**Background**

Survey and inspection crews carry their aircraft in a van and often walk the last stretch. They run the machines themselves and pay for repairs. They need a folding six-rotor airframe, sold without motors, speed controllers, flight controller or battery. Volume is 300 a year.

**Goals**

- Carry a 1.5 kg camera payload on the trade's 10 mm rails at 60 mm centres, with 220 mm clear below its mount and 75 mm of fore-and-aft adjustment.
- Fold without tools or loose parts into 380 × 320 × 450 mm, with 35 mm high motors fitted and propellers off.
- Let a crew replace a broken arm in the field without soldering.
- Show the pilot which end is the nose, also at dusk.

**Constraints**

- Motors on a 750 mm circle, 13 inch propellers, 18 N and 15 A per rotor. Arms must hold a quarter more than full thrust.
- Bare frame at most 1.25 kg; take-off mass at most 5 kg, including 1 kg of battery and 1 kg of drives.
- Motor fixings: M3 on 16 × 19, on 19 to 25 mm circles, or three on a 32 mm circle.
- Flight controller: M3 on a 45 mm square.
- Battery: six cells, 22.2 V, XT90 plug, 50 × 45 × 140 mm.
- Speed controllers up to 52 × 23 × 8 mm need a covered, ventilated place in air up to 40 °C.
- Level landings at three times weight; 30 N sideways on the landing gear; standing on a 15° slope. Dry-weather flying.
- Works cost about €800, tooling included over two years.

The maker is a small aircraft-equipment firm with general machining, sheet-metal, printing and assembly shops, and outside suppliers for castings, mouldings, extrusions, composites, electronics and finishing.

The designer's answer:

## What the arms and landing gear must carry

Full thrust is 18 N at 282 mm from the fold axis, or 5.1 N m. A quarter more is 6.4 N m, so I design the hinge for 6.5. Six rotors lift 108 N against 49 N at the 5 kg limit.

A landing at three times weight puts 5 × 9.81 × 3 / 2 = 74 N on each skid.

## Folding a 750 mm machine into the case

| Choice | Alternative | At the brief's limits | Decision |
|---|---|---|---|
| Arms fold down | Arms swing level | A side arm reaches 321 mm behind its pivot and the payload mount 166 mm ahead: 487 mm against 380 | Down |
| Legs splay 20° and fold | Fixed splayed legs | 386 mm over the feet against 320 | Fold |
| | Fixed upright legs | Feet 67 mm from centre, mass about 300 mm up: tips at 13° | Fold |
| Phenolic laminate tubes | Aluminium tubes | 132 cm³ × 1.3 g/cm³ adds 170 g: 1.27 kg against 1.25 | Laminate; aluminium for the skids alone |
| Phenolic laminate sheet | Carbon-epoxy | Much stiffer, but dearer; it also conducts beside the power board | Laminate, for the price |

The body is two 2 mm plates 20 mm apart, with the hinges between them. An arm's 5.1 N m becomes 5,080 / 22 = 231 N in each plate.

The side arms share a plane with the legs, so the legs must fold first.

## A hinge that thrust closes

Each arm rises 5° and folds through 95° to hang plumb. The pivot lies low in a milled block. Thrust presses the sleeve's end against the block, mostly on the bridge about 15 mm above the pivot: 5,080 / 15 = 340 N. The 4 mm steel pivot takes this in double shear.

The lock therefore carries no thrust, only weight and landing shocks. A 167 g drive gives 0.46 N m, or 71 N at the lock's 6.5 mm lever. An M4 hand screw bears on the tongue's heel. Five turns lift it 3.5 mm and free the arm. The screw stays in its thread, so nothing is loose.

Two polyurethane washers brake the fold. I estimate 0.4 N m, to be tested.

The arm tube is 16 × 14 mm. At the sleeve's mouth it sees 18 × 256 / 166 = 28 MPa, against roughly 100 MPa for this class of laminate. Stiffness is the price: at 7 GPa the motor rises about 11 mm at full thrust.

## Motor boxes

A clamp, two walls, a motor plate, a floor and a lens make a box round each speed controller. Between the mated feed plug and the lens hooks there are 58 mm, with 9.5 mm of height under the throttle plug. Wall and floor slots let air through. The front boxes are red, and a lamp shines behind every lens.

## Legs that give way cheaply

Each leg swings in a fork under the body. A 4 mm dowel, 29 mm from the pivot, runs in arc slots whose ends are the stops. Landing puts 73.6 × 100.8 / 29 = 256 N on it. A spring plunger at 37 mm holds the leg out. A 30 N side push at the ground, 327 mm below the pivot, makes 265 N there, 22 MPa in its pin.

The landing bends the leg tube to 46 MPa. With the payload fully forward the mass lies 1.5 × 200 / 5 = 60 mm ahead of the centre. Each front foot then takes 73.6 × (135 + 60) / 270 = 53 N and bends the 10 × 8 mm skid to 53 × 117 / 58 = 107 MPa, slightly more than the laminate's 100. So the skids are aluminium 6061-T6 tube, which yields at about 240 MPa. They weigh 18.2 cm³ × 1.3 g/cm³ = 24 g more than laminate ones. A hard landing may break a leg tube first, but that too is only sawn and drilled tube. Before release the legs and skids must pass a landing test at three times weight with the payload fully forward.

## Battery and payload

Four 50 mm posts hang the battery plate and leave a bay 62 mm wide and 50 mm high. Screws facing the pack are countersunk.

Two rails slide in rubber grommets below. Their tray sits ahead of the body, so a camera looks past the legs. Travel is 87.5 mm. One thumb screw locks it.

## Pieces at 300 frames a year

| Pieces | Material | Process and what it asks |
|---|---|---|
| Body, battery and motor plates, box floors, panels, cover, tray | Phenolic laminate | Routed; flat, rounded inside corners, no tooling |
| Arms, legs, skids, rails | Phenolic laminate; the skids aluminium 6061-T6 | Sawn tube, drilled in jigs |
| Hinge blocks, sleeves, leg mounts | Aluminium 7075-T6 | Milled; short levers load them most |
| Tube clamps, box walls, hangers, rail and tray clamps, leg forks | Aluminium 6061-T6 | Milled |
| Spacers, battery posts | Aluminium 6061-T6 | Turned, tapped at both ends |
| Pivots, lock screws | Steel 42CrMo4 | Turned |
| Lenses (1,800 a year) | Polycarbonate | Moulded, with draft |
| Leg tee halves (1,200) | PA6-GF30 | Moulded; one shape serves all four places |
| Feet | Foam | Cut from tube and grooved |
| Power and lamp boards | FR4 | Board supplier |

Bought parts are screws, nuts, dowels, plungers, grommets, collars, washers, board standoffs, springs and connectors.

## Wires through six hinges

The XT90 socket feeds a power board with a 20 A fuse for each arm. Every arm has a power pair and four thin wires. Their plugs pass an 11 × 6 mm way in the tongue. Folding draws 16.5 mm of power wire and 20 mm of thin wire from the body; S-bends give over 18 and 24 mm.

## Assembly and repair

Arms are built complete with leads. Leg forks, posts, panels, board and spacers go on the bottom plate, then the arms, top plate, cover and locks. The battery plate, payload slide and legs follow.

To change an arm, the crew lifts the cover, pulls two plugs, backs out the lock and removes one pivot.

## Check against the brief

| Target | Verdict |
|---|---|
| 1.5 kg payload on 10 mm rails at 60 mm | Met; rails see 48 MPa at three times weight, fully forward; the slide lock's grip is to be tested |
| 220 mm clear, 75 mm adjustment | Met: 258 and 87.5 mm |
| Folded 380 × 320 × 450 mm | Met with the payload slide at home: 328 × 290 × 392 mm; fully forward it would be 404 mm long |
| No tools or loose parts to fold | No tools or loose parts, but free folding is not met yet: the heels' corners swing at √(7.5² + 12²) = 14.15 mm, and the rounded corners under the bridges leave just that. The heels need chamfers there; then their fit and the front arms' narrow gap to the tray are to be tested |
| Field arm change without soldering | Met in layout; time to be tested |
| Nose visible | Red boxes and lamps; dusk visibility to be tested |
| 750 mm circle, 13 inch propellers | Met; about 42 mm between tips, as the motors lean inward |
| 18 N plus a quarter | Tube 35 MPa; hinge to be proof-loaded |
| 15 A per rotor | Met in each arm, with 15 A plugs. Open at the battery socket: six rotors draw 90 A, all of its peak rating, 45 A continuous, and payload and electronics add to it. The buyer must say how long full thrust lasts, and the socket's heating must be worked out |
| 1.25 kg frame, 5 kg take-off | Met on estimate: 1.12 kg, and 4.6 kg before the flight controller; to be weighed |
| Motor and flight-controller fixings | Met; with a three-hole motor the throttle plug must be laid aside for the rear screw |
| Battery size and plug | Met; a 50 mm wide pack leaves only 1 mm of each strap slot open, so the strap must be thin |
| Speed controller space | Met by size: 58 × 32 × 8.6 mm above the lamp wires for 52 × 23 × 8; the leads' bends in the spare 6 mm and cooling at 40 °C to be tested |
| Landing, 30 N sideways | Met by calculation: with the payload fully forward the aluminium skids see 107 MPa against 240, and the leg tubes √(7.7² + 4.1²) / 0.166 = 53 against about 100. The side push bends a leg tube to 30 × 298 / 166 = 54 MPa, 69 with the standing weight; the pins hold. The forks' screws and the body plate are to be tested, with a landing at three times weight |
| 15° slope | Met: arctan((160 − 65) / 300) = 17.6° nose-down with the payload fully forward and the mass about 300 mm up |
| €800 | Not costed; laminate, untooled plates and only two moulded shapes serve it. The cost, with tooling spread over 600 frames, must be summed before release |

These weak spots remain:

- The arms are flexible, and their vibration with motors must be tested. Aluminium arm tubes are the fallback. They bring the estimate to 1.12 + 0.09 = 1.21 kg against 1.25, so the frame must be weighed first.
- A hard landing on the front feet alone raises the skid stress to about 149 MPa, which the aluminium bears. The leg tube, bent outward and fore-and-aft at once, then sees √(7.7² + 9.3²) / 0.166 = 73 MPa against about 100, so a much harder one will probably break the leg tubes.
- With 1.5 kg at the tray's centre, even fully back, the balance lies 1.5 × 113 / 4.6 = 37 mm forward. The front rotors work harder.
- Folded front arms pass the tray by only 0.75 mm, and the tongue's 0.6 mm of side play can take most of it. Unless a tolerance sum shows room, the tray must be narrower.
- A 10 Ah pack or a 68 mm speed controller does not fit.
- There is no current sensor.

design.py (build123d, millimetres) builds the pieces and their assembly, and ends with product, the parts list, where each made piece names the folder of its shop programs. Its other words: bodies: what moves as one, the first standing still; joins: how the copies of a body hold; joints: a tree, each at 0 in the pose drawn; after: joints that move first; holds_by: the pair that keeps a setting, or hand, or load; lifted: off the floor for this move; stops: copies that meet at the end of a range; cables: drawn only; order: each copy with the way it comes from, and how far; show: about six seconds of the product at work; comes_out: pulls right out; carries: the load of its use; yearly: how many are made in a year; spec: the ratings, loads, sizes and flows of such a product; tools: tool points with their payload. Part 1 of 2:

FILE: design.py
"""L6-750 folding hexacopter frame. Millimetres and degrees; z up, nose toward -y."""
from math import cos, radians, sin, tan

from build123d import *


# ---------------------------------------------------------------- sizes
# Screws: thread, tap drill, clearance hole
M25, M25_DRILL, M25_CLEAR = 2.5, 2.05, 2.7
M3, M3_CLEAR = 3, 3.2
M4, M4_PITCH, M4_CLEAR = 4, 0.7, 4.2
M6, M6_FINE = 6, 0.75
COUNTERSINK = 5.6  # ISO 10642 M2.5: heads that face the battery lie flush
TAP_DEPTH, TAP_DRILL_DEPTH = 7, 8.5
CLINCH_HOLE, WASHER_T = 4.2, 0.5
LEAD_IN = 0.3
BOTTOM = (Align.CENTER, Align.CENTER, Align.MIN)
TOP = (Align.CENTER, Align.CENTER, Align.MAX)

# Layout: the two front arms come first
WHEELBASE = 750
ARM_ANGLES = (-120, -60, 0, 60, 120, 180)
FRONT_ARMS = 2
DIHEDRAL = 5
FOLD = 90 + DIHEDRAL

# Body
PLATE_T, THIN_T = 2, 1.5
DECK_Z, BODY_GAP = 336, 20
FLOOR_Z = DECK_Z + PLATE_T
ROOF_Z = FLOOR_Z + BODY_GAP
TOP_Z = ROOF_Z + PLATE_T
APOTHEM, EAR_W, EAR_ROUND = 79, 28, 3
TOP_EAR_R = 95.5
SPACER_D = 5
LEG_SPACER, END_SPACER = (64, 12.5), (16.5, 57)
SPARE_HOLES = ((0, 66), (8, 58), (8, 72), (71, 5), (45, 25))
HATCH, HATCH_LONG, HATCH_ROUND = 72, (44, 100), 4  # opening under the cover, over the power board's plugs
DECK_WINDOW, DECK_WINDOW_X = (12, 44), 38
COVER_W, COVER_L, COVER_ROUND = 82, 104, 4
COVER_SCREW, CENTRE_HOLE = (34, 44), 20
COVER_END_SLOT, COVER_END_SLOT_Y = (24, 7), 46.5
COVER_SIDE_X, COVER_LONG_SLOT, COVER_SHORT_SLOT, COVER_SHORT_SLOT_Y = 32, (6, 20), (6, 9), 23
CONTROLLER_PITCH = 45  # flight controller standard: M3 on a 45 square
SLOT_ROUND = 2
PANEL_FACE, PANEL_W, PANEL_PLAY = 77, 68, 0.1
TAB_X, TAB_W, TAB_ROUND = 19, 10, 0.8  # tabs in slots of both plates
ROSETTE_R, ROSETTE_SLOT, ROSETTE_ARC, ROSETTE_EYE, ROSETTE_EYE_Y = 7, 1.8, 58, 3.5, 2.8  # the round vent of a side panel
PLUG_WINDOW, PLUG_WINDOW_ROUND = (21.2, 10.9), 1.1  # in the rear panel; it steadies the battery socket's nose

# Tubes, and the sockets that grip them
TUBE_D, ROD_D, TUBE_WALL = 16, 10, 1  # laminate ones are ground outside to h9
SOCKET_D, SOCKET_BORE = 18.5, 16.05
BOLT_SEAT, BOLT_SEAT_D = 8.9, 6
LUG_REACH, LUG_R, LUG_T, LUG_FLANK = 12, 2.6, 10, 25
MILL_ROUND = 2.6
LUG_FROM_MOUTH, BOLT_FROM_MOUTH = 3.4, 14.5
SLIT_W, SLIT_L, SAW_CUT = 1.5, 7, 1  # a slit, and a cut half through that frees the collar

# Arm hinge, measured from its pivot: x outward, z up
PIVOT_R, KNUCKLE_R = 95, 3.5
PIVOT_Z = FLOOR_Z + KNUCKLE_R
PIVOT_HOLE, PIVOT_PLAY, PIVOT_HEAD = 4, 0.04, (6, 1.8)
DRIVER_SLOT = (1.5, 0.8)
BLOCK_W, BLOCK_BACK, BLOCK_TOP = 27, -10.5, BODY_GAP - KNUCKLE_R
FORK_GAP, BRIDGE_T, SILL_T = 16, 2, 2
BARREL_DRAW = 0.1  # a barrel nut is this much shorter than its fork is wide
WINDOW_ROUND = 1.6
BLOCK_SCREW_Y = 10.75
LOCK_X, BOSS_D, BOSS_H = -6.5, 7, 3
# Two polyurethane washers, squeezed 0.2 each, brake the hinge with about 0.4 N m: an arm that is let go stops short of the sill, and stays folded
BRAKE_WASHER, BRAKE_SEAT, FORK_LEAD_IN = (4.1, 6, 1.5), (5.9, 0.7), 0.6
TONGUE_W, KNUCKLE_ARC = 14.8, 75
HEEL_X, HEEL_FOOT, HEEL_PAD, HEEL_END = -7.5, 2.5, 11.3, -1.5
WIRE_WAY = (11, 6)  # passes an XT30 plug
ARM_AXIS, SLEEVE_FLOOR, SLEEVE_MOUTH = 6.5, 5, 26

# Lock handle, from its tip up
HUB_D, LOCK_L, LOCK_WASHER = 6, 20.2, (4.3, 9, 0.8)
LOCK_SPRING = (4.2, HUB_D, 2.5)  # 4 free and 1 solid: the screw has 1.5 of take-up left when its tip is on the heel
LOCK_SEAT = BLOCK_TOP + BOSS_H + LOCK_WASHER[2]
LOCK_SHANK = LOCK_SEAT + LOCK_SPRING[2] - HEEL_PAD
LOCK_RELIEF, LOCK_TIP = (2.9, 1.3), 0.5
BAR_D, BAR_L, BAR_HEIGHT, BAR_HOLE = 3, 28, 17.7, 2.97
BAR_ANGLES = (35, -29, -16, -28, -74, -23)
LOCK_TURNS, LOCK_TURNS_OUT = 5, 12  # to free the arm, to take the screw out

# Motor box, measured from the motor's axis at the height of the tube's
BOX_W, BOX_H, BOX_BACK, BOX_TIP = 37, 14, -42, 38.5
MOTOR_FACE = BOX_H / 2 + THIN_T
MOTOR_X = round((WHEELBASE / 2 - PIVOT_R + (ARM_AXIS + MOTOR_FACE) * sin(radians(DIHEDRAL))) / cos(radians(DIHEDRAL)), 1)
ARM_TUBE_L = 233
CORNER_Y, BACK_SCREW_X, TIP_SCREW_X = 16, -39, 32.5
PLATE_LIP, PLATE_ROUND, TIP_R = 0.3, 2.5, 90
MOTOR_HOLE, MOTOR_CROSS, MOTOR_SLOTS, MOTOR_TRIPLE = 10, (19, 16), (19, 25), 32  # outrunner standards: M3 on 16 x 19, 19 to 25, three on 32
LEAD_SLOT, LEAD_SLOT_X = (12, 5), (-33, 27.5)
FLOOR_VENT, FLOOR_VENT_PITCH = (44, 3), 8
CLAMP_MOUTH, CLAMP_BOLT_X, CLAMP_LUG_X = -68, -61, -58
CLAMP_FLOOR = SLEEVE_FLOOR + ARM_TUBE_L - MOTOR_X
CLAMP_SLIT = (22, SAW_CUT)
CLAMP_NOTCH, CLAMP_NOTCH_X = (2.5, 0.6), -52
FLANGE_FRONT, FLANGE_POCKET, CLAMP_WIRE_HOLE = -34.5, (25, 11, 5.5), 12
WALL_T, WALL_TONGUE, GROOVE_DEPTH, GROOVE_PLAY = 2.5, 1.5, 2, 0.1
POST_D = 5
WALL_RELIEF_R = 3.7  # clears head and washer of a screw in the three-hole motor pattern
VENT_FROM, VENT_TO, VENT_W, VENT_PITCH = -33.5, 28.5, 1.5, 3.8
FLUTE_END, FLUTE_DEPTH = -39, 0.4  # the vents run out in the clamp's flange as shallow flutes
LENS_TIP, LENS_T, LENS_DRAFT = 38.2, 1.6, 0.5
LENS_PLAY = 0.2  # under the motor plate, and each side of the lamp board
RIB_Y, RIB_T, RIB_BACK, LIP_T, HOOK_Y, LENS_ROUND = 11.6, 1.3, 28.5, 1.3, 14.7, 0.4

# Electrics
VOLTS, ARM_AMPS, FUSE_AMPS, THRUST = 22.2, 15, 20, 18  # six lithium cells; amperes and newtons an arm at full throttle
FULL_VOLTS = 25.2  # the same pack, fully charged
LAMP_BOARD, LAMP_BOARD_X, BOARD_T = (22.7, 13.6), 30.1, 1.6
LAMP_PAD, LAMP_PAD_HOLE = (1.8, -4.5), 0.6
XT30_FACE, XT30_NOSE, XT30_PITCH, XT30_PIN = (10.2, 5.2), (8.6, 3.6, 6), 5, 1.6  # AMASS XT30
XT30_MALE_L, XT30_FEMALE_L = 10.7, 6.4  # AMASS XT30U
XT30PW_BODY, XT30PW_PEG, XT30PW_HOLES = (-2, 8), (5, 5.5), (1.9, 1)  # AMASS XT30PW, from its pins
PLUG_SQUEEZE = 0.04
XT90_BODY, XT90_MOUTH, XT90_PITCH, XT90_PIN, XT90_HOLE = (20.8, 27.1, 10.5), 24.6, 10.9, 3.6, 3.8  # AMASS XT90PW
XT90_TAB, XT90_TAB_SLOT = (9.45, 9.4), (1.4, 0.6)  # AMASS XT90PW, from its pins
GH_SOCKET, GH_NOSE, GH_PLUG, GH_PITCH = (4.25, 8.25, 4.05), (2.6, 5.5, 2.5), (4.15, 6.25, 3.25), 1.25  # JST GH, four ways, top entry
SERVO_PLUG, SERVO_PIN, SERVO_PITCH = (14, 7.7, 2.6), (6, 0.64, 0.64), 2.54  # JR servo standard, three ways: takes a speed controller's throttle lead
XT90_Y = 57.5
POWER_PLATE, POWER_NECK, POWER_TONGUE, POWER_TONGUE_Y = (68, 64), (43, 104), (26, 137), 4.5
BOARD_SCREWS = [(s * x, y) for x, y in ((29, -26), (17.5, 47.5)) for s in (-1, 1)]
BOARD_LIFT = 4
BOARD_Z = FLOOR_Z + BOARD_LIFT
OUTLET_R, OUTLET_LAG = 15, 60  # an arm's socket on the power board faces the arm before it
SIGNAL_R, SIGNAL_LAG = 27, 30  # its signal socket stands between two of those
FEED_PLUG_X, FEED_PLUG_Z, THROTTLE_PLUG_X, THROTTLE_PLUG_Z = -47, -0.5, -39.5, 3.8  # in the clamp's throat, and under the top of its pocket; they leave the box to the speed controller
WIRE_D, WIRE_RISE, WIRE_LANE = 2.8, 5.5, 3.4  # 16 AWG silicone wire
THIN_D, THIN_RISE, THIN_RUN, THIN_LAYER = 0.9, 3.6, 13, 2.1  # 28 AWG wire

# Battery plate
POST_L, BATTERY_POST = 50, (33.5, 66)
BATTERY_Z = DECK_Z - POST_L - PLATE_T
BATTERY_L, BATTERY_W, BATTERY_WAIST, BATTERY_EAR = 160, 85, 65, 50
DIAMONDS, DIAMOND, DIAMOND_HOLE = ((0, 42), (8.3, 61)), (5.6, 4.7), 3.6
STRAP_SLOT, STRAP_X = (26, 3), 24.5  # for 20 mm straps
TIE_SLOT, TIE_SLOT_AT = (7, 5), (19, 26)
CHEVRON, CHEVRON_AT, CHEVRON_ANGLE = (13.5, 3.2), (16.5, 9), 30
ARROW = ((9.5, -12), (16, 0), (9.5, 12))
SMALL_HOLES = ((0, 0), (4.5, 0), (0, 21), (5, 20), (8, 14), (8, -14))

# Rails and tray
RAIL_PITCH, ROD_L = 60, 322  # camera mount standard: 10 mm rails on 60 centres
HANGER_W, HANGER_T, HANGER_DROP, HANGER_HOLE, HANGER_PITCH, HANGER_Y = 21, 5, 11.5, 15, 16, 74
HANGER_TAP, HANGER_DRILL = 5.5, 6.5
RAIL_Z = BATTERY_Z - HANGER_DROP
GROMMET_D, GROMMET_LIP = 17.4, 1.5
TRAY_CLAMP_T, TRAY_CLAMP_BORE = 6, 10.05
TRAY_CLAMP_SLIT_Y, TRAY_CLAMP_TAP, TRAY_CLAMP_DRILL = 3.5, 13.3, 14.5  # from the rail's axis; from the foot
RAIL_CLAMP_T, RAIL_CLAMP_BORE, RAIL_CLAMP_R, RAIL_CLAMP_EAR, RAIL_CLAMP_Y = 8, 10.1, 7.5, 3, 56
THUMB_X, THUMB_LAND, THUMB_SCREW_L, THUMB_TURNS_OUT = -13, 4.5, 16, 23
COLLAR_D, COLLAR_T, COLLAR_SCREW_R, COLLAR_Y = 20, 5.5, 7.3, 154.5
TRAY_W, TRAY_L, TRAY_Y, TRAY_HANGER_Y = 84, 85, -124, 32
TRAY_SLOT, TRAY_SLOT_PITCH, TRAY_SLOT_COUNT = (15.5, 4), (7, 30), (5, 3)
GROMMET_T = HANGER_T + 2 * GROMMET_LIP
SLIDE_BACK = -TRAY_Y - TRAY_HANGER_Y - HANGER_Y - (GROMMET_T + TRAY_CLAMP_T) / 2
SLIDE_FORWARD = COLLAR_Y - HANGER_Y - GROMMET_T / 2

# Leg, measured from its pivot: x down the leg, z outward
LEG_PIVOT_X, LEG_PIVOT_Z, SPLAY = 80, 327, 20
LEG_AXIS, LEG_L = -13, 330.5
HEAD_T, HEAD_R, QUADRANT_R = 8, 4, 29
MOUNT_FLOOR, MOUNT_MOUTH = 6.5, 26
CHEEK_T, CHEEK_PLAY, CHEEK_R, LOBE_W = 4, 0.1, 3.7, 9
STOP_PIN, STOP_PIN_HOLE, STOP_SLOT = (4, 16), 3.97, 4.2  # a dowel in the leg's head, in arc slots of both cheeks
LATCH_R, LATCH_PIN, LATCH_HOLE, LATCH_REACH, LATCH_STROKE = 37, 4, 4.2, 4.5, 5  # the index plunger in the rear cheek
PLUNGER_HEX, PLUNGER_BARREL, PLUNGER_STEM, PLUNGER_KNOB = (10, 3), (7, 14), 2.5, (12, 12)
TOE_W, TOE_ROUND = 10, 2  # the plunger catches under this toe when the leg is folded
TOE_X = round(LATCH_R * sin(radians(SPLAY)) - LATCH_HOLE / 2, 1)
FORK_TOP = DECK_Z - LEG_PIVOT_Z
FLANGE_T, FLANGE_W, FLANGE_FROM, FLANGE_TO = 3, 32, -20.5, -3
FORK_SCREW = (73, LEG_SPACER[1])
FORK_HALF = HEAD_T / 2 + CHEEK_PLAY + CHEEK_T

# Tee, measured from the skid's axis: x up the leg
TEE_D, TEE_L, TEE_FLOOR, TEE_GAP, TEE_DRAFT = 19.5, 28, 7, 0.6, 2
TEE_RELIEF = 0.1  # the leg's seat lies this much deeper, so that the screws always squeeze the skid first
TEE_BARREL, TEE_WEB_H = (15, 36), 3  # length and webs
TEE_CORE_D = (9, 13.6)  # cored between the two bores
TEE_BOLT_X, TEE_BOLT_SEAT = 18, 9.3
TEE_EAR_AT, TEE_EAR_D, TEE_EAR_H, TEE_EAR_SEAT = (9.5, 13), 9, 4.2, 2.2
TEE_NUT_POCKET = 5.2
SKID_HOLE, TEE_PEG = 3.5, (3.4, 3.2, 2)  # a peg of each half stands in the skid's cross hole
LEG_TUBE_L = LEG_L - MOUNT_FLOOR - TEE_FLOOR
FOAM_D, FOAM_BORE, FOAM_L, FOAM_CHAMFER = 24, 8, 52, 1
FOAM_GROOVE, FOAM_GROOVE_PITCH = (3, 1.5), 11


# ---------------------------------------------------------------- shared features
def quad(x, y):
    """A point and its mirror images in both axes."""
    return sorted({(sx * x + 0, sy * y + 0) for sx in (-1, 1) for sy in (-1, 1)})


def turned(point, angle):
    return tuple(Vector(point).rotate(Axis.Z, angle))[:2]


def tapped_hole(thread, drill, depth, drilled):
    """Cuts a blind tapped hole down from each active location."""
    Cylinder(thread / 2, depth, align=TOP, mode=Mode.SUBTRACT)
    Cylinder(drill / 2, drilled, align=TOP, mode=Mode.SUBTRACT)


def slot_between(a, b, width):
    a, b = Vector(a), Vector(b)
    return SlotCenterPoint((a + b) / 2, b, width)


BLOCK_SCREWS = [turned((PIVOT_R + LOCK_X, s * BLOCK_SCREW_Y), a) for a in ARM_ANGLES for s in (-1, 1)]
SPACERS = quad(*LEG_SPACER) + quad(*END_SPACER)
HANGER_SCREWS_X = [(RAIL_PITCH + s * HANGER_PITCH) / 2 for s in (-1, 1)]
HANGER_SCREWS = [p for x in HANGER_SCREWS_X for p in quad(x, HANGER_Y)] + [(x, RAIL_CLAMP_Y) for x in HANGER_SCREWS_X]


# ---------------------------------------------------------------- flat pieces
def flat(outline, openings, holes, thickness, sunk=()):
    """A routed plate: its outline, less openings, drilled holes {diameter: places} and countersinks in its top."""
    with BuildPart() as plate:
        extrude(outline, thickness)
        if openings:
            extrude(openings, thickness, mode=Mode.SUBTRACT)
        for diameter, places in holes.items():
            with Locations(*places):
                Cylinder(diameter / 2, thickness, align=BOTTOM, mode=Mode.SUBTRACT)
        for place in sunk:
            with Locations((*place, thickness)):
                CounterSinkHole(M25_CLEAR / 2, COUNTERSINK / 2, thickness, 90)
    return plate.part


def body_outline(ear_reach):
    with BuildSketch() as outline:
        RegularPolygon(APOTHEM, 6, major_radius=False)
        with PolarLocations(0, 6):
            Rectangle(ear_reach, EAR_W, align=(Align.MIN, Align.CENTER))
        fillet(outline.vertices(), EAR_ROUND)
    return outline.sketch


def tab_slots():
    with BuildSketch() as slots:
        with PolarLocations(PANEL_FACE - THIN_T / 2, 6, start_angle=30):
            with Locations((0, -TAB_X), (0, TAB_X)):
                SlotCenterToCenter(TAB_W + TAB_ROUND, THIN_T + 2 * PANEL_PLAY, rotation=90)
    return slots.sketch


def top_plate_layout():
    with BuildSketch() as openings:
        Rectangle(HATCH, HATCH)
        Rectangle(*HATCH_LONG)
        fillet(openings.vertices(), HATCH_ROUND)
        add(tab_slots())
        with PolarLocations(PIVOT_R + LOCK_X, 6):
            Circle(BOSS_D / 2 + PANEL_PLAY)
    spare = [p for hole in SPARE_HOLES for p in quad(*hole)]
    holes = {M25_CLEAR: BLOCK_SCREWS + SPACERS + spare, CLINCH_HOLE: quad(*COVER_SCREW)}
    return body_outline(TOP_EAR_R), openings.sketch, holes, PLATE_T


def bottom_plate_layout():
    """Drawn with its underside up."""
    with BuildSketch() as openings:
        add(tab_slots())
        with Locations(*quad(DECK_WINDOW_X, 0)):
            SlotOverall(DECK_WINDOW[1], DECK_WINDOW[0], rotation=90)
    holes = {M25_CLEAR: BLOCK_SCREWS + SPACERS + quad(*BATTERY_POST), CLINCH_HOLE: quad(*FORK_SCREW) + BOARD_SCREWS}
    return body_outline(PIVOT_R - KNUCKLE_R), openings.sketch, holes, PLATE_T, quad(*END_SPACER)


def cover_layout():
    with BuildSketch() as outline:
        RectangleRounded(COVER_W, COVER_L, COVER_ROUND)
    with BuildSketch() as openings:
        Circle(CENTRE_HOLE / 2)
        with Locations(*quad(0, COVER_END_SLOT_Y)):
            RectangleRounded(*COVER_END_SLOT, SLOT_ROUND)
        with Locations(*quad(COVER_SIDE_X, 0)):
            RectangleRounded(*COVER_LONG_SLOT, SLOT_ROUND)
        with Locations(*quad(COVER_SIDE_X, COVER_SHORT_SLOT_Y)):
            RectangleRounded(*COVER_SHORT_SLOT, SLOT_ROUND)
    holes = {M25_CLEAR: quad(*COVER_SCREW), M3_CLEAR: quad(CONTROLLER_PITCH / 2, CONTROLLER_PITCH / 2)}
    return outline.sketch, openings.sketch, holes, THIN_T


def front_panel_layout():
    with BuildSketch() as outline:
        Rectangle(PANEL_W, BODY_GAP)
        with Locations(*quad(TAB_X, 0)):
            Rectangle(TAB_W, BODY_GAP + 2 * (PLATE_T - PANEL_PLAY))
        fillet(outline.vertices(), TAB_ROUND)
    return outline.sketch, None, {}, THIN_T


def side_panel_layout():
    with BuildSketch() as rosette:
        for angle in range(45, 360, 90):
            SlotArc(CenterArc((0, 0), ROSETTE_R, angle - ROSETTE_ARC / 2, ROSETTE_ARC, mode=Mode.PRIVATE), ROSETTE_SLOT)
    return front_panel_layout()[0], rosette.sketch, {ROSETTE_EYE: quad(0, ROSETTE_EYE_Y)}, THIN_T


def rear_panel_layout():
    with BuildSketch() as window:
        with Locations((0, BOARD_LIFT + BOARD_T + XT90_BODY[2] / 2 - BODY_GAP / 2)):
            RectangleRounded(*PLUG_WINDOW, PLUG_WINDOW_ROUND)
    return front_panel_layout()[0], window.sketch, {}, THIN_T


def battery_plate_layout():
    with BuildSketch() as outline:
        Rectangle(BATTERY_WAIST, BATTERY_L)
        with Locations(*quad(0, (BATTERY_EAR + BATTERY_L / 2) / 2)):
            Rectangle(BATTERY_W, BATTERY_L / 2 - BATTERY_EAR)
        fillet(outline.vertices(), EAR_ROUND)
    with BuildSketch() as arrow:
        Polygon(*ARROW, align=None)
        fillet(arrow.vertices(), 1.1)
    with BuildSketch() as openings:
        add(arrow.sketch)
        for s in (-1, 1):
            with Locations((CHEVRON_AT[0], s * CHEVRON_AT[1])):
                SlotOverall(*CHEVRON, rotation=90 + s * CHEVRON_ANGLE)
            with Locations((TIE_SLOT_AT[0], s * TIE_SLOT_AT[1])):
                SlotOverall(*TIE_SLOT)
        with Locations((STRAP_X, 0)):
            SlotOverall(*STRAP_SLOT, rotation=90)
        mirror(about=Plane.YZ)
    corners = quad(DIAMOND[0], 0) + quad(0, DIAMOND[1])
    diamonds = [(x + dx, y + dy) for at in DIAMONDS for x, y in quad(*at) for dx, dy in corners]
    screws = quad(*BATTERY_POST) + HANGER_SCREWS
    return outline.sketch, openings.sketch, {M25_CLEAR: screws + list(SMALL_HOLES), DIAMOND_HOLE: diamonds}, PLATE_T, HANGER_SCREWS


def tray_layout():
    with BuildSketch() as outline:
        RectangleRounded(TRAY_W, TRAY_L, SLOT_ROUND)
    with BuildSketch() as openings:
        with GridLocations(*TRAY_SLOT_PITCH, *TRAY_SLOT_COUNT):
            SlotOverall(*TRAY_SLOT, rotation=90)
    screws = [p for x in (*HANGER_SCREWS_X, RAIL_PITCH / 2) for p in quad(x, TRAY_HANGER_Y)]
    return outline.sketch, openings.sketch, {M25_CLEAR: screws}, THIN_T


BOX_SCREWS = [(x, s * CORNER_Y) for x in (BACK_SCREW_X, TIP_SCREW_X) for s in (-1, 1)]
MOTOR_TRIPLE_HOLES = [turned((MOTOR_TRIPLE / 2, 0), a) for a in (60, 180, 300)]


def box_outline():
    with BuildSketch() as outline:
        with Locations((BOX_BACK, 0)):
            Rectangle(BOX_TIP - BOX_BACK + 1, BOX_W + 2 * PLATE_LIP, align=(Align.MIN, Align.CENTER))
        with Locations((BOX_TIP - TIP_R, 0)):
            Circle(TIP_R, mode=Mode.INTERSECT)
        fillet(outline.vertices().filter_by(lambda v: abs(v.Y) > CORNER_Y), PLATE_ROUND)
    return outline.sketch


def motor_plate_layout():
    with BuildSketch() as openings:
        Circle(MOTOR_HOLE / 2)
        with PolarLocations(sum(MOTOR_SLOTS) / 4, 4, start_angle=45):
            SlotCenterToCenter((MOTOR_SLOTS[1] - MOTOR_SLOTS[0]) / 2, M3_CLEAR)
        with Locations(*[(x, 0) for x in LEAD_SLOT_X]):
            SlotOverall(*LEAD_SLOT, rotation=90)
    cross = quad(MOTOR_CROSS[0] / 2, 0) + quad(0, MOTOR_CROSS[1] / 2)
    return box_outline(), openings.sketch, {M25_CLEAR: BOX_SCREWS, M3_CLEAR: cross + MOTOR_TRIPLE_HOLES}, THIN_T


def box_floor_layout():
    with BuildSketch() as openings:
        with GridLocations(0, FLOOR_VENT_PITCH, 1, 3):
            SlotOverall(*FLOOR_VENT)
    return box_outline(), openings.sketch, {M25_CLEAR: BOX_SCREWS}, THIN_T


def make_top_plate():
    return flat(*top_plate_layout())


def make_bottom_plate():
    return flat(*bottom_plate_layout())


def make_cover():
    return flat(*cover_layout())


def make_front_panel():
    return flat(*front_panel_layout())


def make_side_panel():
    return flat(*side_panel_layout())


def make_rear_panel():
    return flat(*rear_panel_layout())


def make_battery_plate():
    return flat(*battery_plate_layout())


def make_tray():
    return flat(*tray_layout())


def make_motor_plate():
    return flat(*motor_plate_layout())


def make_box_floor():
    return flat(*box_floor_layout())


# ---------------------------------------------------------------- tubes
# Cross holes: (place along the tube, turn about it from the top, diameter, walls drilled)
ARM_TUBE_HOLES = [(x - SLEEVE_FLOOR, 0, M25_CLEAR, 2) for x in (SLEEVE_MOUTH - BOLT_FROM_MOUTH, MOTOR_X + CLAMP_BOLT_X)]
LEG_TUBE_HOLES = [(x - MOUNT_FLOOR, turn, M25_CLEAR, 2) for x, turn in ((MOUNT_MOUTH - BOLT_FROM_MOUTH, 90), (LEG_L - TEE_BOLT_X, 0))]
SKID_HOLES = [(ROD_L / 2, 0, SKID_HOLE, 2)]
RAIL_HOLES = [(ROD_L / 2 + TRAY_Y + y, 180, M25_CLEAR, 1) for _, y in quad(0, TRAY_HANGER_Y)]  # for the tray's pin screws


def tube(diameter, length, holes):
    """A tube along x from 0, with its cross holes."""
    with BuildPart() as piece:
        with BuildSketch(Plane.YZ):
            Circle(diameter / 2)
            Circle(diameter / 2 - TUBE_WALL, mode=Mode.SUBTRACT)
        extrude(amount=length)
        for x, turn, hole, walls in holes:
            with Locations(Pos(x, 0) * Rot(turn, 0, 0) * Pos(0, 0, diameter / 2)):
                Cylinder(hole / 2, walls * diameter / 2, align=TOP, mode=Mode.SUBTRACT)
    return piece.part


def make_arm_tube():
    return tube(TUBE_D, ARM_TUBE_L, ARM_TUBE_HOLES)


def make_leg_tube():
    return tube(TUBE_D, LEG_TUBE_L, LEG_TUBE_HOLES)


def make_skid():
    return tube(ROD_D, ROD_L, SKID_HOLES)


def make_rail():
    return tube(ROD_D, ROD_L, RAIL_HOLES)


# ---------------------------------------------------------------- sockets
def socket_section(*lug_angles):
    """A socket seen along its tube, with a rib toward each lug."""
    with BuildSketch() as section:
        Circle(SOCKET_D / 2)
        for angle in lug_angles:
            with Locations(Rot(0, 0, angle)):
                Rectangle(LUG_REACH + LUG_R, LUG_T, align=(Align.MIN, Align.CENTER))
        roots = [v for v in section.vertices() if abs(Vector(v).length - SOCKET_D / 2) < 1e-3 and min(abs(v.X), abs(v.Y)) > 1]
        fillet(roots, MILL_ROUND)
    return section.sketch


def lug_outline(start, end, lug):
    """A socket seen along its pinch screws, its axis on x: the barrel's upper half, and a lug on it."""
    flare = LUG_R / cos(radians(LUG_FLANK)) + (LUG_REACH - SOCKET_D / 2) * tan(radians(LUG_FLANK))
    shoulder = (LUG_R * cos(radians(LUG_FLANK)), LUG_REACH + LUG_R * sin(radians(LUG_FLANK)))
    start, end = start - 2 * MILL_ROUND, end + 2 * MILL_ROUND
    with BuildSketch() as outline:
        with BuildLine():
            Polyline((lug - shoulder[0], shoulder[1]), (lug - flare, SOCKET_D / 2), (start, SOCKET_D / 2), (start, 0),
                     (end, 0), (end, SOCKET_D / 2), (lug + flare, SOCKET_D / 2), (lug + shoulder[0], shoulder[1]))
            ThreePointArc((lug + shoulder[0], shoulder[1]), (lug, LUG_REACH + LUG_R), (lug - shoulder[0], shoulder[1]))
        make_face()
        fillet(outline.vertices().filter_by(lambda v: abs(abs(v.X - lug) - flare) < 1e-3), MILL_ROUND)
    return outline.sketch


def root_round():
    """The round between a socket's rib and the wall that the socket stands on."""
    with BuildSketch() as corner:
        Rectangle(MILL_ROUND, MILL_ROUND, align=(Align.MIN, Align.MIN))
        with Locations((MILL_ROUND, MILL_ROUND)):
            Circle(MILL_ROUND, mode=Mode.SUBTRACT)
    return corner.sketch


def pinch_socket(root, floor, mouth, on_wall=False, bolt_turn=0):
    """The socket of sleeve and leg mount, along x: a slit collar with its lug toward -z, and a cross bolt behind it."""
    lug, bolt = mouth - LUG_FROM_MOUTH, mouth - BOLT_FROM_MOUTH
    with BuildPart() as socket:
        extrude(Plane.YZ.offset(root) * socket_section(-90), mouth - root, dir=(1, 0, 0))
        with BuildSketch(Plane((0, 0, 0), x_dir=(1, 0, 0), z_dir=(0, 1, 0))):
            add(lug_outline(root, mouth, lug))
            with Locations((root, 0)):
                Rectangle(mouth - root, SOCKET_D, align=(Align.MIN, Align.MAX))
            if on_wall:
                with Locations((root, SOCKET_D / 2)):
                    add(root_round())
        extrude(amount=SOCKET_D, both=True, mode=Mode.INTERSECT)
        with Locations(Plane.YZ.offset(mouth)):
            CounterSinkHole(SOCKET_BORE / 2, SOCKET_BORE / 2 + LEAD_IN, mouth - floor, 90)
        with Locations((mouth, 0, 0)):
            Box(SLIT_L, SLIT_W, SOCKET_D, align=(Align.MAX, Align.CENTER, Align.MAX), mode=Mode.SUBTRACT)
        with Locations((mouth - SLIT_L, 0, 0)):
            Box(SAW_CUT, 2 * SOCKET_D, SOCKET_D, align=(Align.MAX, Align.CENTER, Align.MAX), mode=Mode.SUBTRACT)
        with Locations(Plane((lug, 0, -LUG_REACH), z_dir=(0, -1, 0))):
            Cylinder(M25 / 2, LUG_T, mode=Mode.SUBTRACT)
            Cylinder(M25_CLEAR / 2, LUG_T / 2, align=BOTTOM, mode=Mode.SUBTRACT)
        with Locations(Rot(bolt_turn, 0, 0) * Pos(bolt, 0, BOLT_SEAT)):
            Cylinder(BOLT_SEAT_D / 2, 1, align=BOTTOM, mode=Mode.SUBTRACT)
            Cylinder(M25_CLEAR / 2, SOCKET_D + 1, align=TOP, mode=Mode.SUBTRACT)
    return socket.part


# ---------------------------------------------------------------- arm hinge
def block_outline(height=BLOCK_TOP):
    """The block's side. Its front leans back by the dihedral and is the arm's stop."""
    front = turned((KNUCKLE_R, 0), DIHEDRAL)
    top = KNUCKLE_R / cos(radians(DIHEDRAL)) - height * tan(radians(DIHEDRAL))
    with BuildSketch() as outline:
        with BuildLine():
            Polyline(front, (top, height), (BLOCK_BACK, height), (BLOCK_BACK, -KNUCKLE_R), (0, -KNUCKLE_R))
            RadiusArc((0, -KNUCKLE_R), front, -KNUCKLE_R)
        make_face()
    return outline.sketch


def block_window():
    """The way between the cheeks, seen along the arm: under the bridge, over the sill."""
    with BuildSketch() as window:
        with Locations((0, SILL_T - KNUCKLE_R)):
            RectangleRounded(FORK_GAP, BODY_GAP - SILL_T - BRIDGE_T, WINDOW_ROUND, align=(Align.CENTER, Align.MIN))
    return window.sketch


def make_hinge_block():
    with BuildPart() as block:
        extrude(Plane.XZ * block_outline(), BLOCK_W / 2, both=True)
        with Locations((LOCK_X, 0, BLOCK_TOP)):
            Cylinder(BOSS_D / 2, BOSS_H, align=BOTTOM)
        chamfer(block.edges().sort_by(Axis.Z)[-1], LEAD_IN)
        extrude(Plane.YZ * block_window(), -BLOCK_BACK, both=True, mode=Mode.SUBTRACT)
        with Locations((-KNUCKLE_R, 0, 0)):
            Box(2 * KNUCKLE_R, FORK_GAP, 2 * KNUCKLE_R, align=(Align.MIN, Align.CENTER, Align.CENTER), mode=Mode.SUBTRACT)
        with BuildSketch(Plane.XY.offset(-KNUCKLE_R)):
            with Locations(*[(KNUCKLE_R + FORK_LEAD_IN, y) for _, y in quad(0, FORK_GAP / 2 - FORK_LEAD_IN)]):
                RegularPolygon(3 * FORK_LEAD_IN, 4)
        extrude(amount=BLOCK_TOP - BRIDGE_T, mode=Mode.SUBTRACT)
        with Locations(Plane.XZ):
            Cylinder(PIVOT_HOLE / 2, BLOCK_W, mode=Mode.SUBTRACT)
        with Locations((LOCK_X, 0, BLOCK_TOP + BOSS_H)):
            Cylinder(M4 / 2, BOSS_H + BRIDGE_T, align=TOP, mode=Mode.SUBTRACT)
        with Locations(Plane.XY.offset(BLOCK_TOP), Plane((0, 0, -KNUCKLE_R), x_dir=(1, 0, 0), z_dir=(0, 0, -1))):
            with Locations((LOCK_X, -BLOCK_SCREW_Y), (LOCK_X, BLOCK_SCREW_Y)):
                tapped_hole(M25, M25_DRILL, TAP_DEPTH, TAP_DRILL_DEPTH)
    return block.part


def heel_height(x):
    """The pad under the lock screw lies level when the arm is up."""
    return HEEL_PAD / cos(radians(DIHEDRAL)) - x * tan(radians(DIHEDRAL))


def tongue_outline():
    with BuildSketch() as outline:
        with BuildLine():
            Polyline((0, -KNUCKLE_R), (KNUCKLE_R, -KNUCKLE_R), (KNUCKLE_R, heel_height(HEEL_END)), (HEEL_END, heel_height(HEEL_END)),
                     (HEEL_X, heel_height(HEEL_X)), (HEEL_X, HEEL_FOOT))
            knuckle = CenterArc((0, 0), KNUCKLE_R, -90, -KNUCKLE_ARC)
            TangentArc(knuckle @ 1, (HEEL_X, HEEL_FOOT), tangent=knuckle % 1)
        make_face()
    return outline.sketch


def make_sleeve():
    with BuildPart() as sleeve:
        extrude(Plane.XZ * tongue_outline(), TONGUE_W / 2, both=True)
        with Locations((0, 0, ARM_AXIS)):
            add(pinch_socket(KNUCKLE_R, SLEEVE_FLOOR, SLEEVE_MOUTH))
        with BuildSketch(Plane((SLEEVE_FLOOR, 0, ARM_AXIS), x_dir=(0, 1, 0), z_dir=(1, 0, 0))):
            RectangleRounded(*WIRE_WAY, WINDOW_ROUND)
        extrude(amount=HEEL_X - SLEEVE_FLOOR, mode=Mode.SUBTRACT)
        with Locations(Plane.XZ):
            Cylinder(PIVOT_HOLE / 2, TONGUE_W, mode=Mode.SUBTRACT)
        with Locations(*[Plane((0, y, 0), z_dir=(0, y, 0)) for _, y in quad(0, TONGUE_W / 2)]):
            Cylinder(BRAKE_SEAT[0] / 2, BRAKE_SEAT[1], align=TOP, mode=Mode.SUBTRACT)
    return sleeve.part


def barrel_nut(length):
    """A pivot: head on z = 0, shank toward -z."""
    with BuildPart() as nut:
        Cylinder((PIVOT_HOLE - PIVOT_PLAY) / 2, length, align=TOP)
        Cylinder(PIVOT_HEAD[0] / 2, PIVOT_HEAD[1], align=BOTTOM)
        ends = nut.edges().filter_by(GeomType.CIRCLE).sort_by(Axis.Z)
        chamfer([ends[0], ends[-1]], LEAD_IN)
        with Locations((0, 0, PIVOT_HEAD[1])):
            Box(PIVOT_HEAD[0], *DRIVER_SLOT, align=TOP, mode=Mode.SUBTRACT)
        with Locations(Plane((0, 0, -length), z_dir=(0, 0, -1))):
            tapped_hole(M25, M25_DRILL, TAP_DEPTH, TAP_DRILL_DEPTH)
    return nut.part


def make_arm_pivot():
    return barrel_nut(BLOCK_W - BARREL_DRAW)


def make_leg_pivot():
    return barrel_nut(2 * FORK_HALF - BARREL_DRAW)


def make_lock_screw():
    with BuildPart() as screw:
        Cylinder(M4 / 2, LOCK_SHANK - LOCK_RELIEF[1], align=BOTTOM)
        chamfer(screw.edges().sort_by(Axis.Z)[0], LOCK_TIP)
        Cylinder(LOCK_RELIEF[0] / 2, LOCK_SHANK, align=BOTTOM)
        with Locations((0, 0, LOCK_SHANK)):
            Cylinder(HUB_D / 2, LOCK_L - LOCK_SHANK, align=BOTTOM)
        chamfer(screw.edges().sort_by(Axis.Z)[-1], LOCK_TIP)
        with Locations(Plane((0, 0, BAR_HEIGHT), z_dir=(1, 0, 0))):
            Cylinder(BAR_HOLE / 2, HUB_D, mode=Mode.SUBTRACT)
    return screw.part


# ---------------------------------------------------------------- motor box
GROOVE_Y = BOX_W / 2 - WALL_T + WALL_TONGUE / 2
VENTS_Z = (-VENT_PITCH, 0, VENT_PITCH)
FLUTES = [(y, z) for y, _ in quad(BOX_W / 2 + VENT_W / 2 - FLUTE_DEPTH, 0) for z in VENTS_Z]


def make_tube_clamp():
    with BuildPart() as clamp:
        extrude(Plane.YZ.offset(CLAMP_MOUTH) * socket_section(0, 180), BOX_BACK - CLAMP_MOUTH, dir=(1, 0, 0))
        with BuildSketch():
            add(lug_outline(CLAMP_MOUTH, BOX_BACK, CLAMP_LUG_X))
            with Locations((BOX_BACK, SOCKET_D / 2)):
                add(root_round(), rotation=90)
            mirror(about=Plane.XZ)
        extrude(amount=SOCKET_D, both=True, mode=Mode.INTERSECT)
        with BuildSketch(Plane.YZ.offset(BOX_BACK)):
            Rectangle(BOX_W, BOX_H)
        extrude(amount=FLANGE_FRONT - BOX_BACK)
        with Locations(Plane((CLAMP_MOUTH, 0, 0), z_dir=(-1, 0, 0))):
            CounterSinkHole(SOCKET_BORE / 2, SOCKET_BORE / 2 + LEAD_IN, CLAMP_FLOOR - CLAMP_MOUTH, 90)
        with BuildSketch(Plane.YZ.offset(FLANGE_FRONT)):
            RectangleRounded(*FLANGE_POCKET[:2], EAR_ROUND)
        extrude(amount=-FLANGE_POCKET[2], mode=Mode.SUBTRACT)
        with Locations(Plane.YZ.offset(FLANGE_FRONT)):
            Cylinder(CLAMP_WIRE_HOLE / 2, FLANGE_FRONT - CLAMP_FLOOR, align=TOP, mode=Mode.SUBTRACT)
            with Locations(*quad(GROOVE_Y, 0)):
                Box(WALL_TONGUE + 2 * GROOVE_PLAY, BOX_H, GROOVE_DEPTH, align=TOP, mode=Mode.SUBTRACT)
            with Locations(*FLUTES):
                Cylinder(VENT_W / 2, FLANGE_FRONT - FLUTE_END, align=TOP, mode=Mode.SUBTRACT)
        with Locations((CLAMP_NOTCH_X, 0, SOCKET_D / 2)):
            Box(CLAMP_NOTCH[0], SOCKET_D, CLAMP_NOTCH[1], align=TOP, mode=Mode.SUBTRACT)
        with Locations((CLAMP_MOUTH, 0, 0)):
            Box(CLAMP_SLIT[0], BOX_W, CLAMP_SLIT[1], align=(Align.MIN, Align.CENTER, Align.CENTER), mode=Mode.SUBTRACT)
        with Locations((CLAMP_LUG_X, -LUG_REACH), (CLAMP_LUG_X, LUG_REACH)):
            Cylinder(M25 / 2, LUG_T, mode=Mode.SUBTRACT)
            Cylinder(M25_CLEAR / 2, LUG_T / 2, align=BOTTOM, mode=Mode.SUBTRACT)
        with Locations((CLAMP_BOLT_X, 0)):
            Cylinder(M25_CLEAR / 2, SOCKET_D, mode=Mode.SUBTRACT)
            with Locations((0, 0, BOLT_SEAT + 0.5), (0, 0, -BOLT_SEAT - 0.5)):
                Cylinder(BOLT_SEAT_D / 2, 1, mode=Mode.SUBTRACT)
        with Locations(*BOX_SCREWS[:2]):
            Cylinder(M25 / 2, BOX_H, mode=Mode.SUBTRACT)
    return clamp.part


def wall_outline():
    """A wall from above, with the post at its tip; its tongue is cut later."""
    start, inner = FLANGE_FRONT - GROOVE_DEPTH + 2 * GROOVE_PLAY, BOX_W / 2 - WALL_T
    with BuildSketch() as outline:
        with Locations((start, inner)):
            Rectangle(TIP_SCREW_X - start, WALL_T, align=(Align.MIN, Align.MIN))
        with Locations((TIP_SCREW_X, CORNER_Y)):
            Circle(POST_D / 2)
        with Locations(MOTOR_TRIPLE_HOLES[0]):
            Circle(WALL_RELIEF_R, mode=Mode.SUBTRACT)
        fillet(outline.vertices().sort_by_distance((TIP_SCREW_X - POST_D / 2, inner))[0], MILL_ROUND)
    return outline.sketch


def make_box_wall():
    """The wall on the +y side; turned over, it serves the other."""
    with BuildPart() as wall:
        extrude(wall_outline(), BOX_H / 2, both=True)
        with Locations((FLANGE_FRONT, BOX_W / 2, 0)):
            Box(GROOVE_DEPTH, WALL_T - WALL_TONGUE, BOX_H, align=(Align.MAX, Align.MAX, Align.CENTER), mode=Mode.SUBTRACT)
        with BuildSketch(Plane.XZ.offset(-BOX_W / 2)):
            with Locations(((VENT_FROM + VENT_TO) / 2, 0)), GridLocations(0, VENT_PITCH, 1, 3):
                SlotOverall(VENT_TO - VENT_FROM, VENT_W)
        extrude(amount=POST_D, mode=Mode.SUBTRACT)
        with Locations(*[(FLANGE_FRONT, BOX_W / 2, z) for z in VENTS_Z]):
            Box(2 * GROOVE_DEPTH, WALL_T - WALL_TONGUE, VENT_W, align=(Align.MIN, Align.MAX, Align.CENTER), mode=Mode.SUBTRACT)
        with Locations((TIP_SCREW_X, CORNER_Y)):
            Cylinder(M25 / 2, BOX_H, mode=Mode.SUBTRACT)
    return wall.part


def make_lens():
    """Stands on z = 0. Its ribs hook behind the walls' posts and hold the lamp board."""
    low = (Align.MIN, Align.MIN)
    with BuildPart() as lens:
        with BuildSketch() as section:
            with Locations((LENS_TIP - TIP_R, 0)):
                Circle(TIP_R)
                Circle(TIP_R - LENS_T, mode=Mode.SUBTRACT)
            with Locations((LENS_TIP, 0)):
                Rectangle(LENS_TIP, 2 * CORNER_Y, mode=Mode.INTERSECT)
            with Locations((RIB_BACK, RIB_Y)):
                Rectangle(LENS_TIP - LENS_T - RIB_BACK - 0.5, RIB_T, align=low)
            with Locations((RIB_BACK, RIB_Y - LIP_T)):
                Rectangle(LAMP_BOARD_X - LENS_PLAY - RIB_BACK, HOOK_Y - RIB_Y + LIP_T, align=low)
            with Locations((LAMP_BOARD_X + BOARD_T + LENS_PLAY, RIB_Y - LIP_T)):
                Rectangle(LIP_T, LIP_T, align=low)
            mirror(about=Plane.XZ)
            fillet(section.vertices().filter_by(lambda v: LAMP_BOARD_X + BOARD_T + LENS_PLAY + LIP_T + 1 < v.X and RIB_Y - 0.1 < abs(v.Y) < RIB_Y + RIB_T + 0.1), LENS_ROUND)
        extrude(amount=BOX_H - LENS_PLAY)
        draft(lens.faces().filter_by(lambda f: abs(f.normal_at().Z) < 0.5), Plane.XY, LENS_DRAFT)
    return lens.part


# ---------------------------------------------------------------- boards
LAMP_PADS = [(s * LAMP_PAD[0], LAMP_PAD[1]) for s in (-1, 1)]
XT90_PINS = [(s * XT90_PITCH / 2, XT90_Y) for s in (-1, 1)]
OUTLET_PINS = [turned((OUTLET_R, s * XT30_PITCH / 2), a - OUTLET_LAG) for a in ARM_ANGLES for s in (1, -1)]
OUTLET_PEGS = [turned((OUTLET_R + XT30PW_PEG[0], s * XT30PW_PEG[1]), a - OUTLET_LAG) for a in ARM_ANGLES for s in (1, -1)]


def lamp_board_layout():
    with BuildSketch() as outline:
        Rectangle(*LAMP_BOARD)
    return outline.sketch, None, {LAMP_PAD_HOLE: LAMP_PADS}, BOARD_T


def power_board_layout():
    with BuildSketch() as outline:
        Rectangle(*POWER_PLATE)
        Rectangle(*POWER_NECK)
        with Locations((0, POWER_TONGUE_Y)):
            Rectangle(*POWER_TONGUE)
        fillet(outline.vertices(), SLOT_ROUND)
    with BuildSketch() as slots:
        with Locations(*[(s * XT90_TAB[0], XT90_Y + XT90_TAB[1]) for s in (-1, 1)]):
            SlotOverall(*XT90_TAB_SLOT, rotation=90)
    holes = {M3_CLEAR: BOARD_SCREWS, XT30PW_HOLES[0]: OUTLET_PINS, XT30PW_HOLES[1]: OUTLET_PEGS, XT90_HOLE: XT90_PINS}
    return outline.sketch, slots.sketch, holes, BOARD_T


def make_lamp_board():
    return flat(*lamp_board_layout())


def make_power_board():
    return flat(*power_board_layout())


# ---------------------------------------------------------------- under the body
def standoff(length):
    with BuildPart() as piece:
        Cylinder(SPACER_D / 2, length, align=BOTTOM)
        chamfer(piece.edges().filter_by(GeomType.CIRCLE), LEAD_IN)
        with Locations(Plane.XY.offset(length), Plane(origin=(0, 0, 0), z_dir=(0, 0, -1))):
            tapped_hole(M25, M25_DRILL, TAP_DEPTH, TAP_DRILL_DEPTH)
    return piece.part


def make_spacer():
    return standoff(BODY_GAP)


def make_battery_post():
    return standoff(POST_L)


def hanger_outline():
    with BuildSketch() as outline:
        Circle(HANGER_W / 2)
        Rectangle(HANGER_W, HANGER_DROP, align=(Align.CENTER, Align.MIN))
    return outline.sketch


def make_hanger():
    """The rail runs along z; the foot faces +y."""
    with BuildPart() as hanger:
        extrude(hanger_outline(), HANGER_T / 2, both=True)
        Cylinder(HANGER_HOLE / 2, HANGER_T, mode=Mode.SUBTRACT)
        chamfer(hanger.edges().filter_by(GeomType.CIRCLE).filter_by(lambda e: e.radius < HANGER_W / 2 - 1), LEAD_IN)
        with Locations(*[Plane((s * HANGER_PITCH / 2, HANGER_DROP, 0), z_dir=(0, 1, 0)) for s in (-1, 1)]):
            tapped_hole(M25, M25_DRILL, HANGER_TAP, HANGER_DRILL)
    return hanger.part


def make_tray_clamp():
    """Lies like a hanger. The tray screw on its +x side closes the slit; the middle one stands in a hole of the rail."""
    with BuildPart() as clamp:
        extrude(hanger_outline(), TRAY_CLAMP_T / 2, both=True)
        Cylinder(TRAY_CLAMP_BORE / 2, TRAY_CLAMP_T, mode=Mode.SUBTRACT)
        chamfer(clamp.edges().filter_by(GeomType.CIRCLE).filter_by(lambda e: e.radius < HANGER_W / 2 - 1), LEAD_IN)
        with Locations((0, TRAY_CLAMP_SLIT_Y)):
            Box(HANGER_W, SLIT_W, TRAY_CLAMP_T, align=(Align.MIN, Align.CENTER, Align.CENTER), mode=Mode.SUBTRACT)
        with Locations(Plane((-HANGER_PITCH / 2, HANGER_DROP, 0), z_dir=(0, 1, 0))):
            tapped_hole(M25, M25_DRILL, HANGER_TAP, HANGER_DRILL)
        with Locations(Plane((0, HANGER_DROP, 0), z_dir=(0, 1, 0))):
            Cylinder(M25 / 2, HANGER_DROP, align=TOP, mode=Mode.SUBTRACT)
        with Locations(Plane((HANGER_PITCH / 2, HANGER_DROP, 0), z_dir=(0, 1, 0))):
            tapped_hole(M25, M25_DRILL, TRAY_CLAMP_TAP, TRAY_CLAMP_DRILL)
            Cylinder(M25_CLEAR / 2, HANGER_DROP - TRAY_CLAMP_SLIT_Y, align=TOP, mode=Mode.SUBTRACT)
    return clamp.part


def rail_clamp_outline():
    """The thin quarter ring is the jaw's spring."""
    lug, ring, ear = THUMB_X - THUMB_LAND, RAIL_CLAMP_R, HANGER_W / 2
    with BuildSketch() as outline:
        with BuildLine():
            Polyline((ring, 0), (ring, RAIL_CLAMP_EAR), (ear, RAIL_CLAMP_EAR), (ear, HANGER_DROP), (lug, HANGER_DROP), (lug, -ring), (0, -ring))
            CenterArc((0, 0), ring, -90, 90)
        make_face()
        fillet(outline.vertices().sort_by_distance((ring, RAIL_CLAMP_EAR))[0], MILL_ROUND)
    return outline.sketch


def make_rail_clamp():
    """Lies like a hanger. Its thumb screw locks the payload slide."""
    with BuildPart() as clamp:
        extrude(rail_clamp_outline(), RAIL_CLAMP_T / 2, both=True)
        with Locations(*[Plane((0, 0, z), z_dir=(0, 0, z)) for _, z in quad(0, RAIL_CLAMP_T / 2)]):
            CounterSinkHole(RAIL_CLAMP_BORE / 2, RAIL_CLAMP_BORE / 2 + LEAD_IN, RAIL_CLAMP_T / 2, 90)
        Box(THUMB_LAND - THUMB_X, SLIT_W, RAIL_CLAMP_T, align=(Align.MAX, Align.CENTER, Align.CENTER), mode=Mode.SUBTRACT)
        with Locations(*[Plane((s * HANGER_PITCH / 2, HANGER_DROP, 0), z_dir=(0, 1, 0)) for s in (-1, 1)]):
            tapped_hole(M25, M25_DRILL, HANGER_TAP, HANGER_DRILL)
        with Locations(Plane((THUMB_X, 0, 0), z_dir=(0, 1, 0))):
            Cylinder(M4 / 2, HANGER_DROP, align=BOTTOM, mode=Mode.SUBTRACT)
            Cylinder(M4_CLEAR / 2, RAIL_CLAMP_R, align=TOP, mode=Mode.SUBTRACT)
    return clamp.part


LATCH_AT = turned((-LATCH_R, 0), SPLAY)


def quadrant_slot():
    """The stop pin's way in both cheeks; its ends are the leg's two stops, and take the landing load."""
    short = (STOP_SLOT - STOP_PIN[0]) / 2 / radians(QUADRANT_R)
    with BuildSketch() as slot:
        SlotArc(CenterArc((0, 0), QUADRANT_R, 180 + short, SPLAY - 2 * short, mode=Mode.PRIVATE), STOP_SLOT)
    return slot.sketch

def cheek_outline():
    back = -LATCH_R - LOBE_W / 2
    with BuildSketch() as outline:
        with BuildLine():
            outside = CenterArc((0, 0), -back, 180, SPLAY)
            boss = CenterArc(LATCH_AT, LOBE_W / 2, 180 + SPLAY, 90)
            lobe = CenterArc(turned((-QUADRANT_R, 0), SPLAY), LOBE_W / 2, 270 + SPLAY, 90 - SPLAY)
            Line(boss @ 1, lobe @ 0)
            root = ((lobe @ 1).X, -CHEEK_R)
            Polyline(lobe @ 1, root, (0, -CHEEK_R))
            ear = CenterArc((0, 0), CHEEK_R, -90, 90)
            Polyline(ear @ 1, (CHEEK_R, FORK_TOP), (back, FORK_TOP), outside @ 0)
        make_face()
        fillet(outline.vertices().sort_by_distance(root)[0], MILL_ROUND)
    return outline.sketch


def fork_flange():
    with BuildSketch() as flange:
        with Locations((FLANGE_FROM, 0)):
            RectangleRounded(FLANGE_TO - FLANGE_FROM, FLANGE_W, EAR_ROUND, align=(Align.MIN, Align.CENTER))
        with Locations((CHEEK_R, 0)):
            Rectangle(CHEEK_R + LATCH_R + LOBE_W / 2, 2 * FORK_HALF, align=(Align.MAX, Align.CENTER))
        fillet(flange.vertices().filter_by(lambda v: FLANGE_FROM - 1 < v.X < FLANGE_TO + 1 and abs(v.Y) < FORK_HALF + 1), MILL_ROUND)
    return flange.sketch


FORK_HOLES = [(x - LEG_PIVOT_X, s * y) for x, y in (LEG_SPACER, FORK_SCREW) for s in (-1, 1)]


def make_leg_fork():
    """Both cheeks are tapped for the plunger, so that one fork serves either side."""
    with BuildPart() as fork:
        extrude(Plane.XZ * cheek_outline(), FORK_HALF, both=True)
        with Locations((0, 0, FORK_TOP - FLANGE_T)):
            Box(3 * LATCH_R, HEAD_T + 2 * CHEEK_PLAY, QUADRANT_R, align=TOP, mode=Mode.SUBTRACT)
        extrude(Plane.XY.offset(FORK_TOP) * fork_flange(), -FLANGE_T)
        extrude(Plane.XZ * quadrant_slot(), FORK_HALF, both=True, mode=Mode.SUBTRACT)
        with Locations(Plane.XZ):
            Cylinder(PIVOT_HOLE / 2, 2 * FORK_HALF, mode=Mode.SUBTRACT)
            with Locations(LATCH_AT):
                Cylinder(M6 / 2, 2 * FORK_HALF, mode=Mode.SUBTRACT)
        with Locations(Plane.XY.offset(FORK_TOP)), Locations(*FORK_HOLES):
            Cylinder(M25_CLEAR / 2, FLANGE_T, align=TOP, mode=Mode.SUBTRACT)
    return fork.part


def head_outline():
    with BuildSketch() as outline:
        slot_between((0, 0), (0, -LATCH_R), 2 * HEAD_R)
        with Locations((0, -LATCH_R - HEAD_R)):
            Rectangle(TOE_X, TOE_W, align=(Align.MIN, Align.MIN))
        fillet(outline.vertices().group_by(Axis.X)[-1], TOE_ROUND)
        fillet(outline.vertices().sort_by_distance((HEAD_R, TOE_W - LATCH_R - HEAD_R))[0], MILL_ROUND)
    return outline.sketch


def make_leg_mount():
    with BuildPart() as mount:
        extrude(Plane.XZ * head_outline(), HEAD_T / 2, both=True)
        with Locations(Pos(0, 0, LEG_AXIS) * Rot(180, 0, 0)):
            add(pinch_socket(HEAD_R, MOUNT_FLOOR, MOUNT_MOUTH, on_wall=True, bolt_turn=90))
        with Locations(Plane.XZ):
            Cylinder(PIVOT_HOLE / 2, HEAD_T, mode=Mode.SUBTRACT)
            with Locations((0, -QUADRANT_R)):
                Cylinder(STOP_PIN_HOLE / 2, HEAD_T, mode=Mode.SUBTRACT)
            with Locations((0, -LATCH_R)):
                Cylinder(LATCH_HOLE / 2, HEAD_T, mode=Mode.SUBTRACT)
    return mount.part


TEE_EARS = [(TEE_EAR_AT[0], s * TEE_EAR_AT[1]) for s in (-1, 1)]


def tee_shell():
    """The outside of a tee half: socket, barrel, webs and ears, a nut pocket in one ear and a head's seat in the other."""
    lean, radius, barrel = tan(radians(TEE_DRAFT)), TEE_D / 2, TEE_BARREL[0] / 2
    with BuildPart() as shell:
        with BuildSketch():
            Polygon((0, 0), (TEE_L + radius * lean, 0), (TEE_L, radius), (TEE_FLOOR + 2, radius), (0, barrel - 0.3), align=None)
        revolve(axis=Axis.X)
        with BuildSketch():
            end = TEE_BARREL[1] / 2
            Polygon((0, -end - barrel * lean), (barrel, -end), (barrel, end), (0, end + barrel * lean), align=None)
        revolve(axis=Axis.Y)
        with BuildSketch():
            Polygon((barrel - 2, 0.5 - end), (TEE_EAR_AT[0] + 3, 1.5 - end), (TEE_L - 1, -radius), (TEE_L - 1, radius), (TEE_EAR_AT[0] + 3, end - 1.5), (barrel - 2, end - 0.5), align=None)
        extrude(amount=TEE_WEB_H, taper=TEE_DRAFT)
        with BuildSketch():
            slot_between(*TEE_EARS, TEE_EAR_D)
        extrude(amount=TEE_EAR_H, taper=TEE_DRAFT)
        split(bisect_by=Plane.XY.offset(TEE_GAP / 2))
        with BuildSketch(Plane.XY.offset(TEE_EAR_SEAT)):
            with Locations(TEE_EARS[0]):
                RegularPolygon(TEE_NUT_POCKET / 2, 6, major_radius=False)
            with Locations(TEE_EARS[1]):
                Circle(TEE_NUT_POCKET / 2)
        extrude(amount=radius, taper=-TEE_DRAFT, mode=Mode.SUBTRACT)
        with Locations((TEE_BOLT_X, 0, TEE_BOLT_SEAT)):
            Cylinder(BOLT_SEAT_D / 2 + 0.2, 1, align=BOTTOM, mode=Mode.SUBTRACT)
    return shell.part


def make_tee_half():
    with BuildPart() as half:
        add(tee_shell())
        with BuildSketch(Plane.XY.offset(TEE_RELIEF)):
            Polygon((TEE_FLOOR - TUBE_D / 2 * tan(radians(TEE_DRAFT)), 0), (2 * TEE_L, 0), (2 * TEE_L, TUBE_D / 2), (TEE_FLOOR, TUBE_D / 2), align=None)
            Polygon((0, 0), (TEE_FLOOR, 0), (TEE_FLOOR, TEE_CORE_D[1] / 2), (0, TEE_CORE_D[0] / 2), align=None)
        revolve(axis=Axis((0, 0, TEE_RELIEF), (1, 0, 0)), mode=Mode.SUBTRACT)
        with Locations(Plane.XZ):
            Cylinder(ROD_D / 2, 2 * TEE_L, mode=Mode.SUBTRACT)
        with Locations((0, 0, ROD_D / 2 - TUBE_WALL / 2)):
            Cone(TEE_PEG[1] / 2, TEE_PEG[0] / 2, TEE_PEG[2])
        with Locations((TEE_BOLT_X, 0), *TEE_EARS):
            Cylinder(M25_CLEAR / 2, TEE_D, mode=Mode.SUBTRACT)
    return half.part


def make_foam_sleeve():
    with BuildPart() as foam:
        Cylinder(FOAM_D / 2, FOAM_L, align=BOTTOM)
        chamfer(foam.edges().filter_by(GeomType.CIRCLE), FOAM_CHAMFER)
        with BuildSketch(Plane.XZ):
            with Locations((FOAM_D / 2, FOAM_L / 2)), GridLocations(0, FOAM_GROOVE_PITCH, 1, 3):
                Rectangle(2 * FOAM_GROOVE[1], FOAM_GROOVE[0])
        revolve(axis=Axis.Z, mode=Mode.SUBTRACT)
        Hole(FOAM_BORE / 2)
    return foam.part


# ---------------------------------------------------------------- bought parts
def make_cap_screw(length):
    """ISO 4762 M2.5."""
    d, head, key = M25, 4.5, 2
    with BuildPart() as screw:
        Cylinder(head / 2, d, align=BOTTOM)
        Cylinder(d / 2, length, align=TOP)
        ends = screw.edges().filter_by(GeomType.CIRCLE).sort_by(Axis.Z)
        chamfer([ends[0], ends[-1]], d / 10)
        with BuildSketch(Plane.XY.offset(d)):
            RegularPolygon(key / 2, 6, major_radius=False)
        extrude(amount=-0.55 * d, mode=Mode.SUBTRACT)
    return screw.part


def make_button_screw(d, length):
    """ISO 7380."""
    head, height, key = {M25: (4.7, 1.4, 1.5), M3: (5.7, 1.65, 2)}[d]
    with BuildPart() as screw:
        with BuildSketch(Plane.XZ):
            with BuildLine():
                Polyline((0.4 * d, height), (0, height), (0, -length), (0.4 * d, -length), (d / 2, 0.1 * d - length), (d / 2, 0), (head / 2, 0), (head / 2, 0.2))
                RadiusArc((head / 2, 0.2), (0.4 * d, height), -head / 2)
            make_face()
        revolve(axis=Axis.Z)
        with BuildSketch(Plane.XY.offset(height)):
            RegularPolygon(key / 2, 6, major_radius=False)
        extrude(amount=-0.6 * height, mode=Mode.SUBTRACT)
    return screw.part
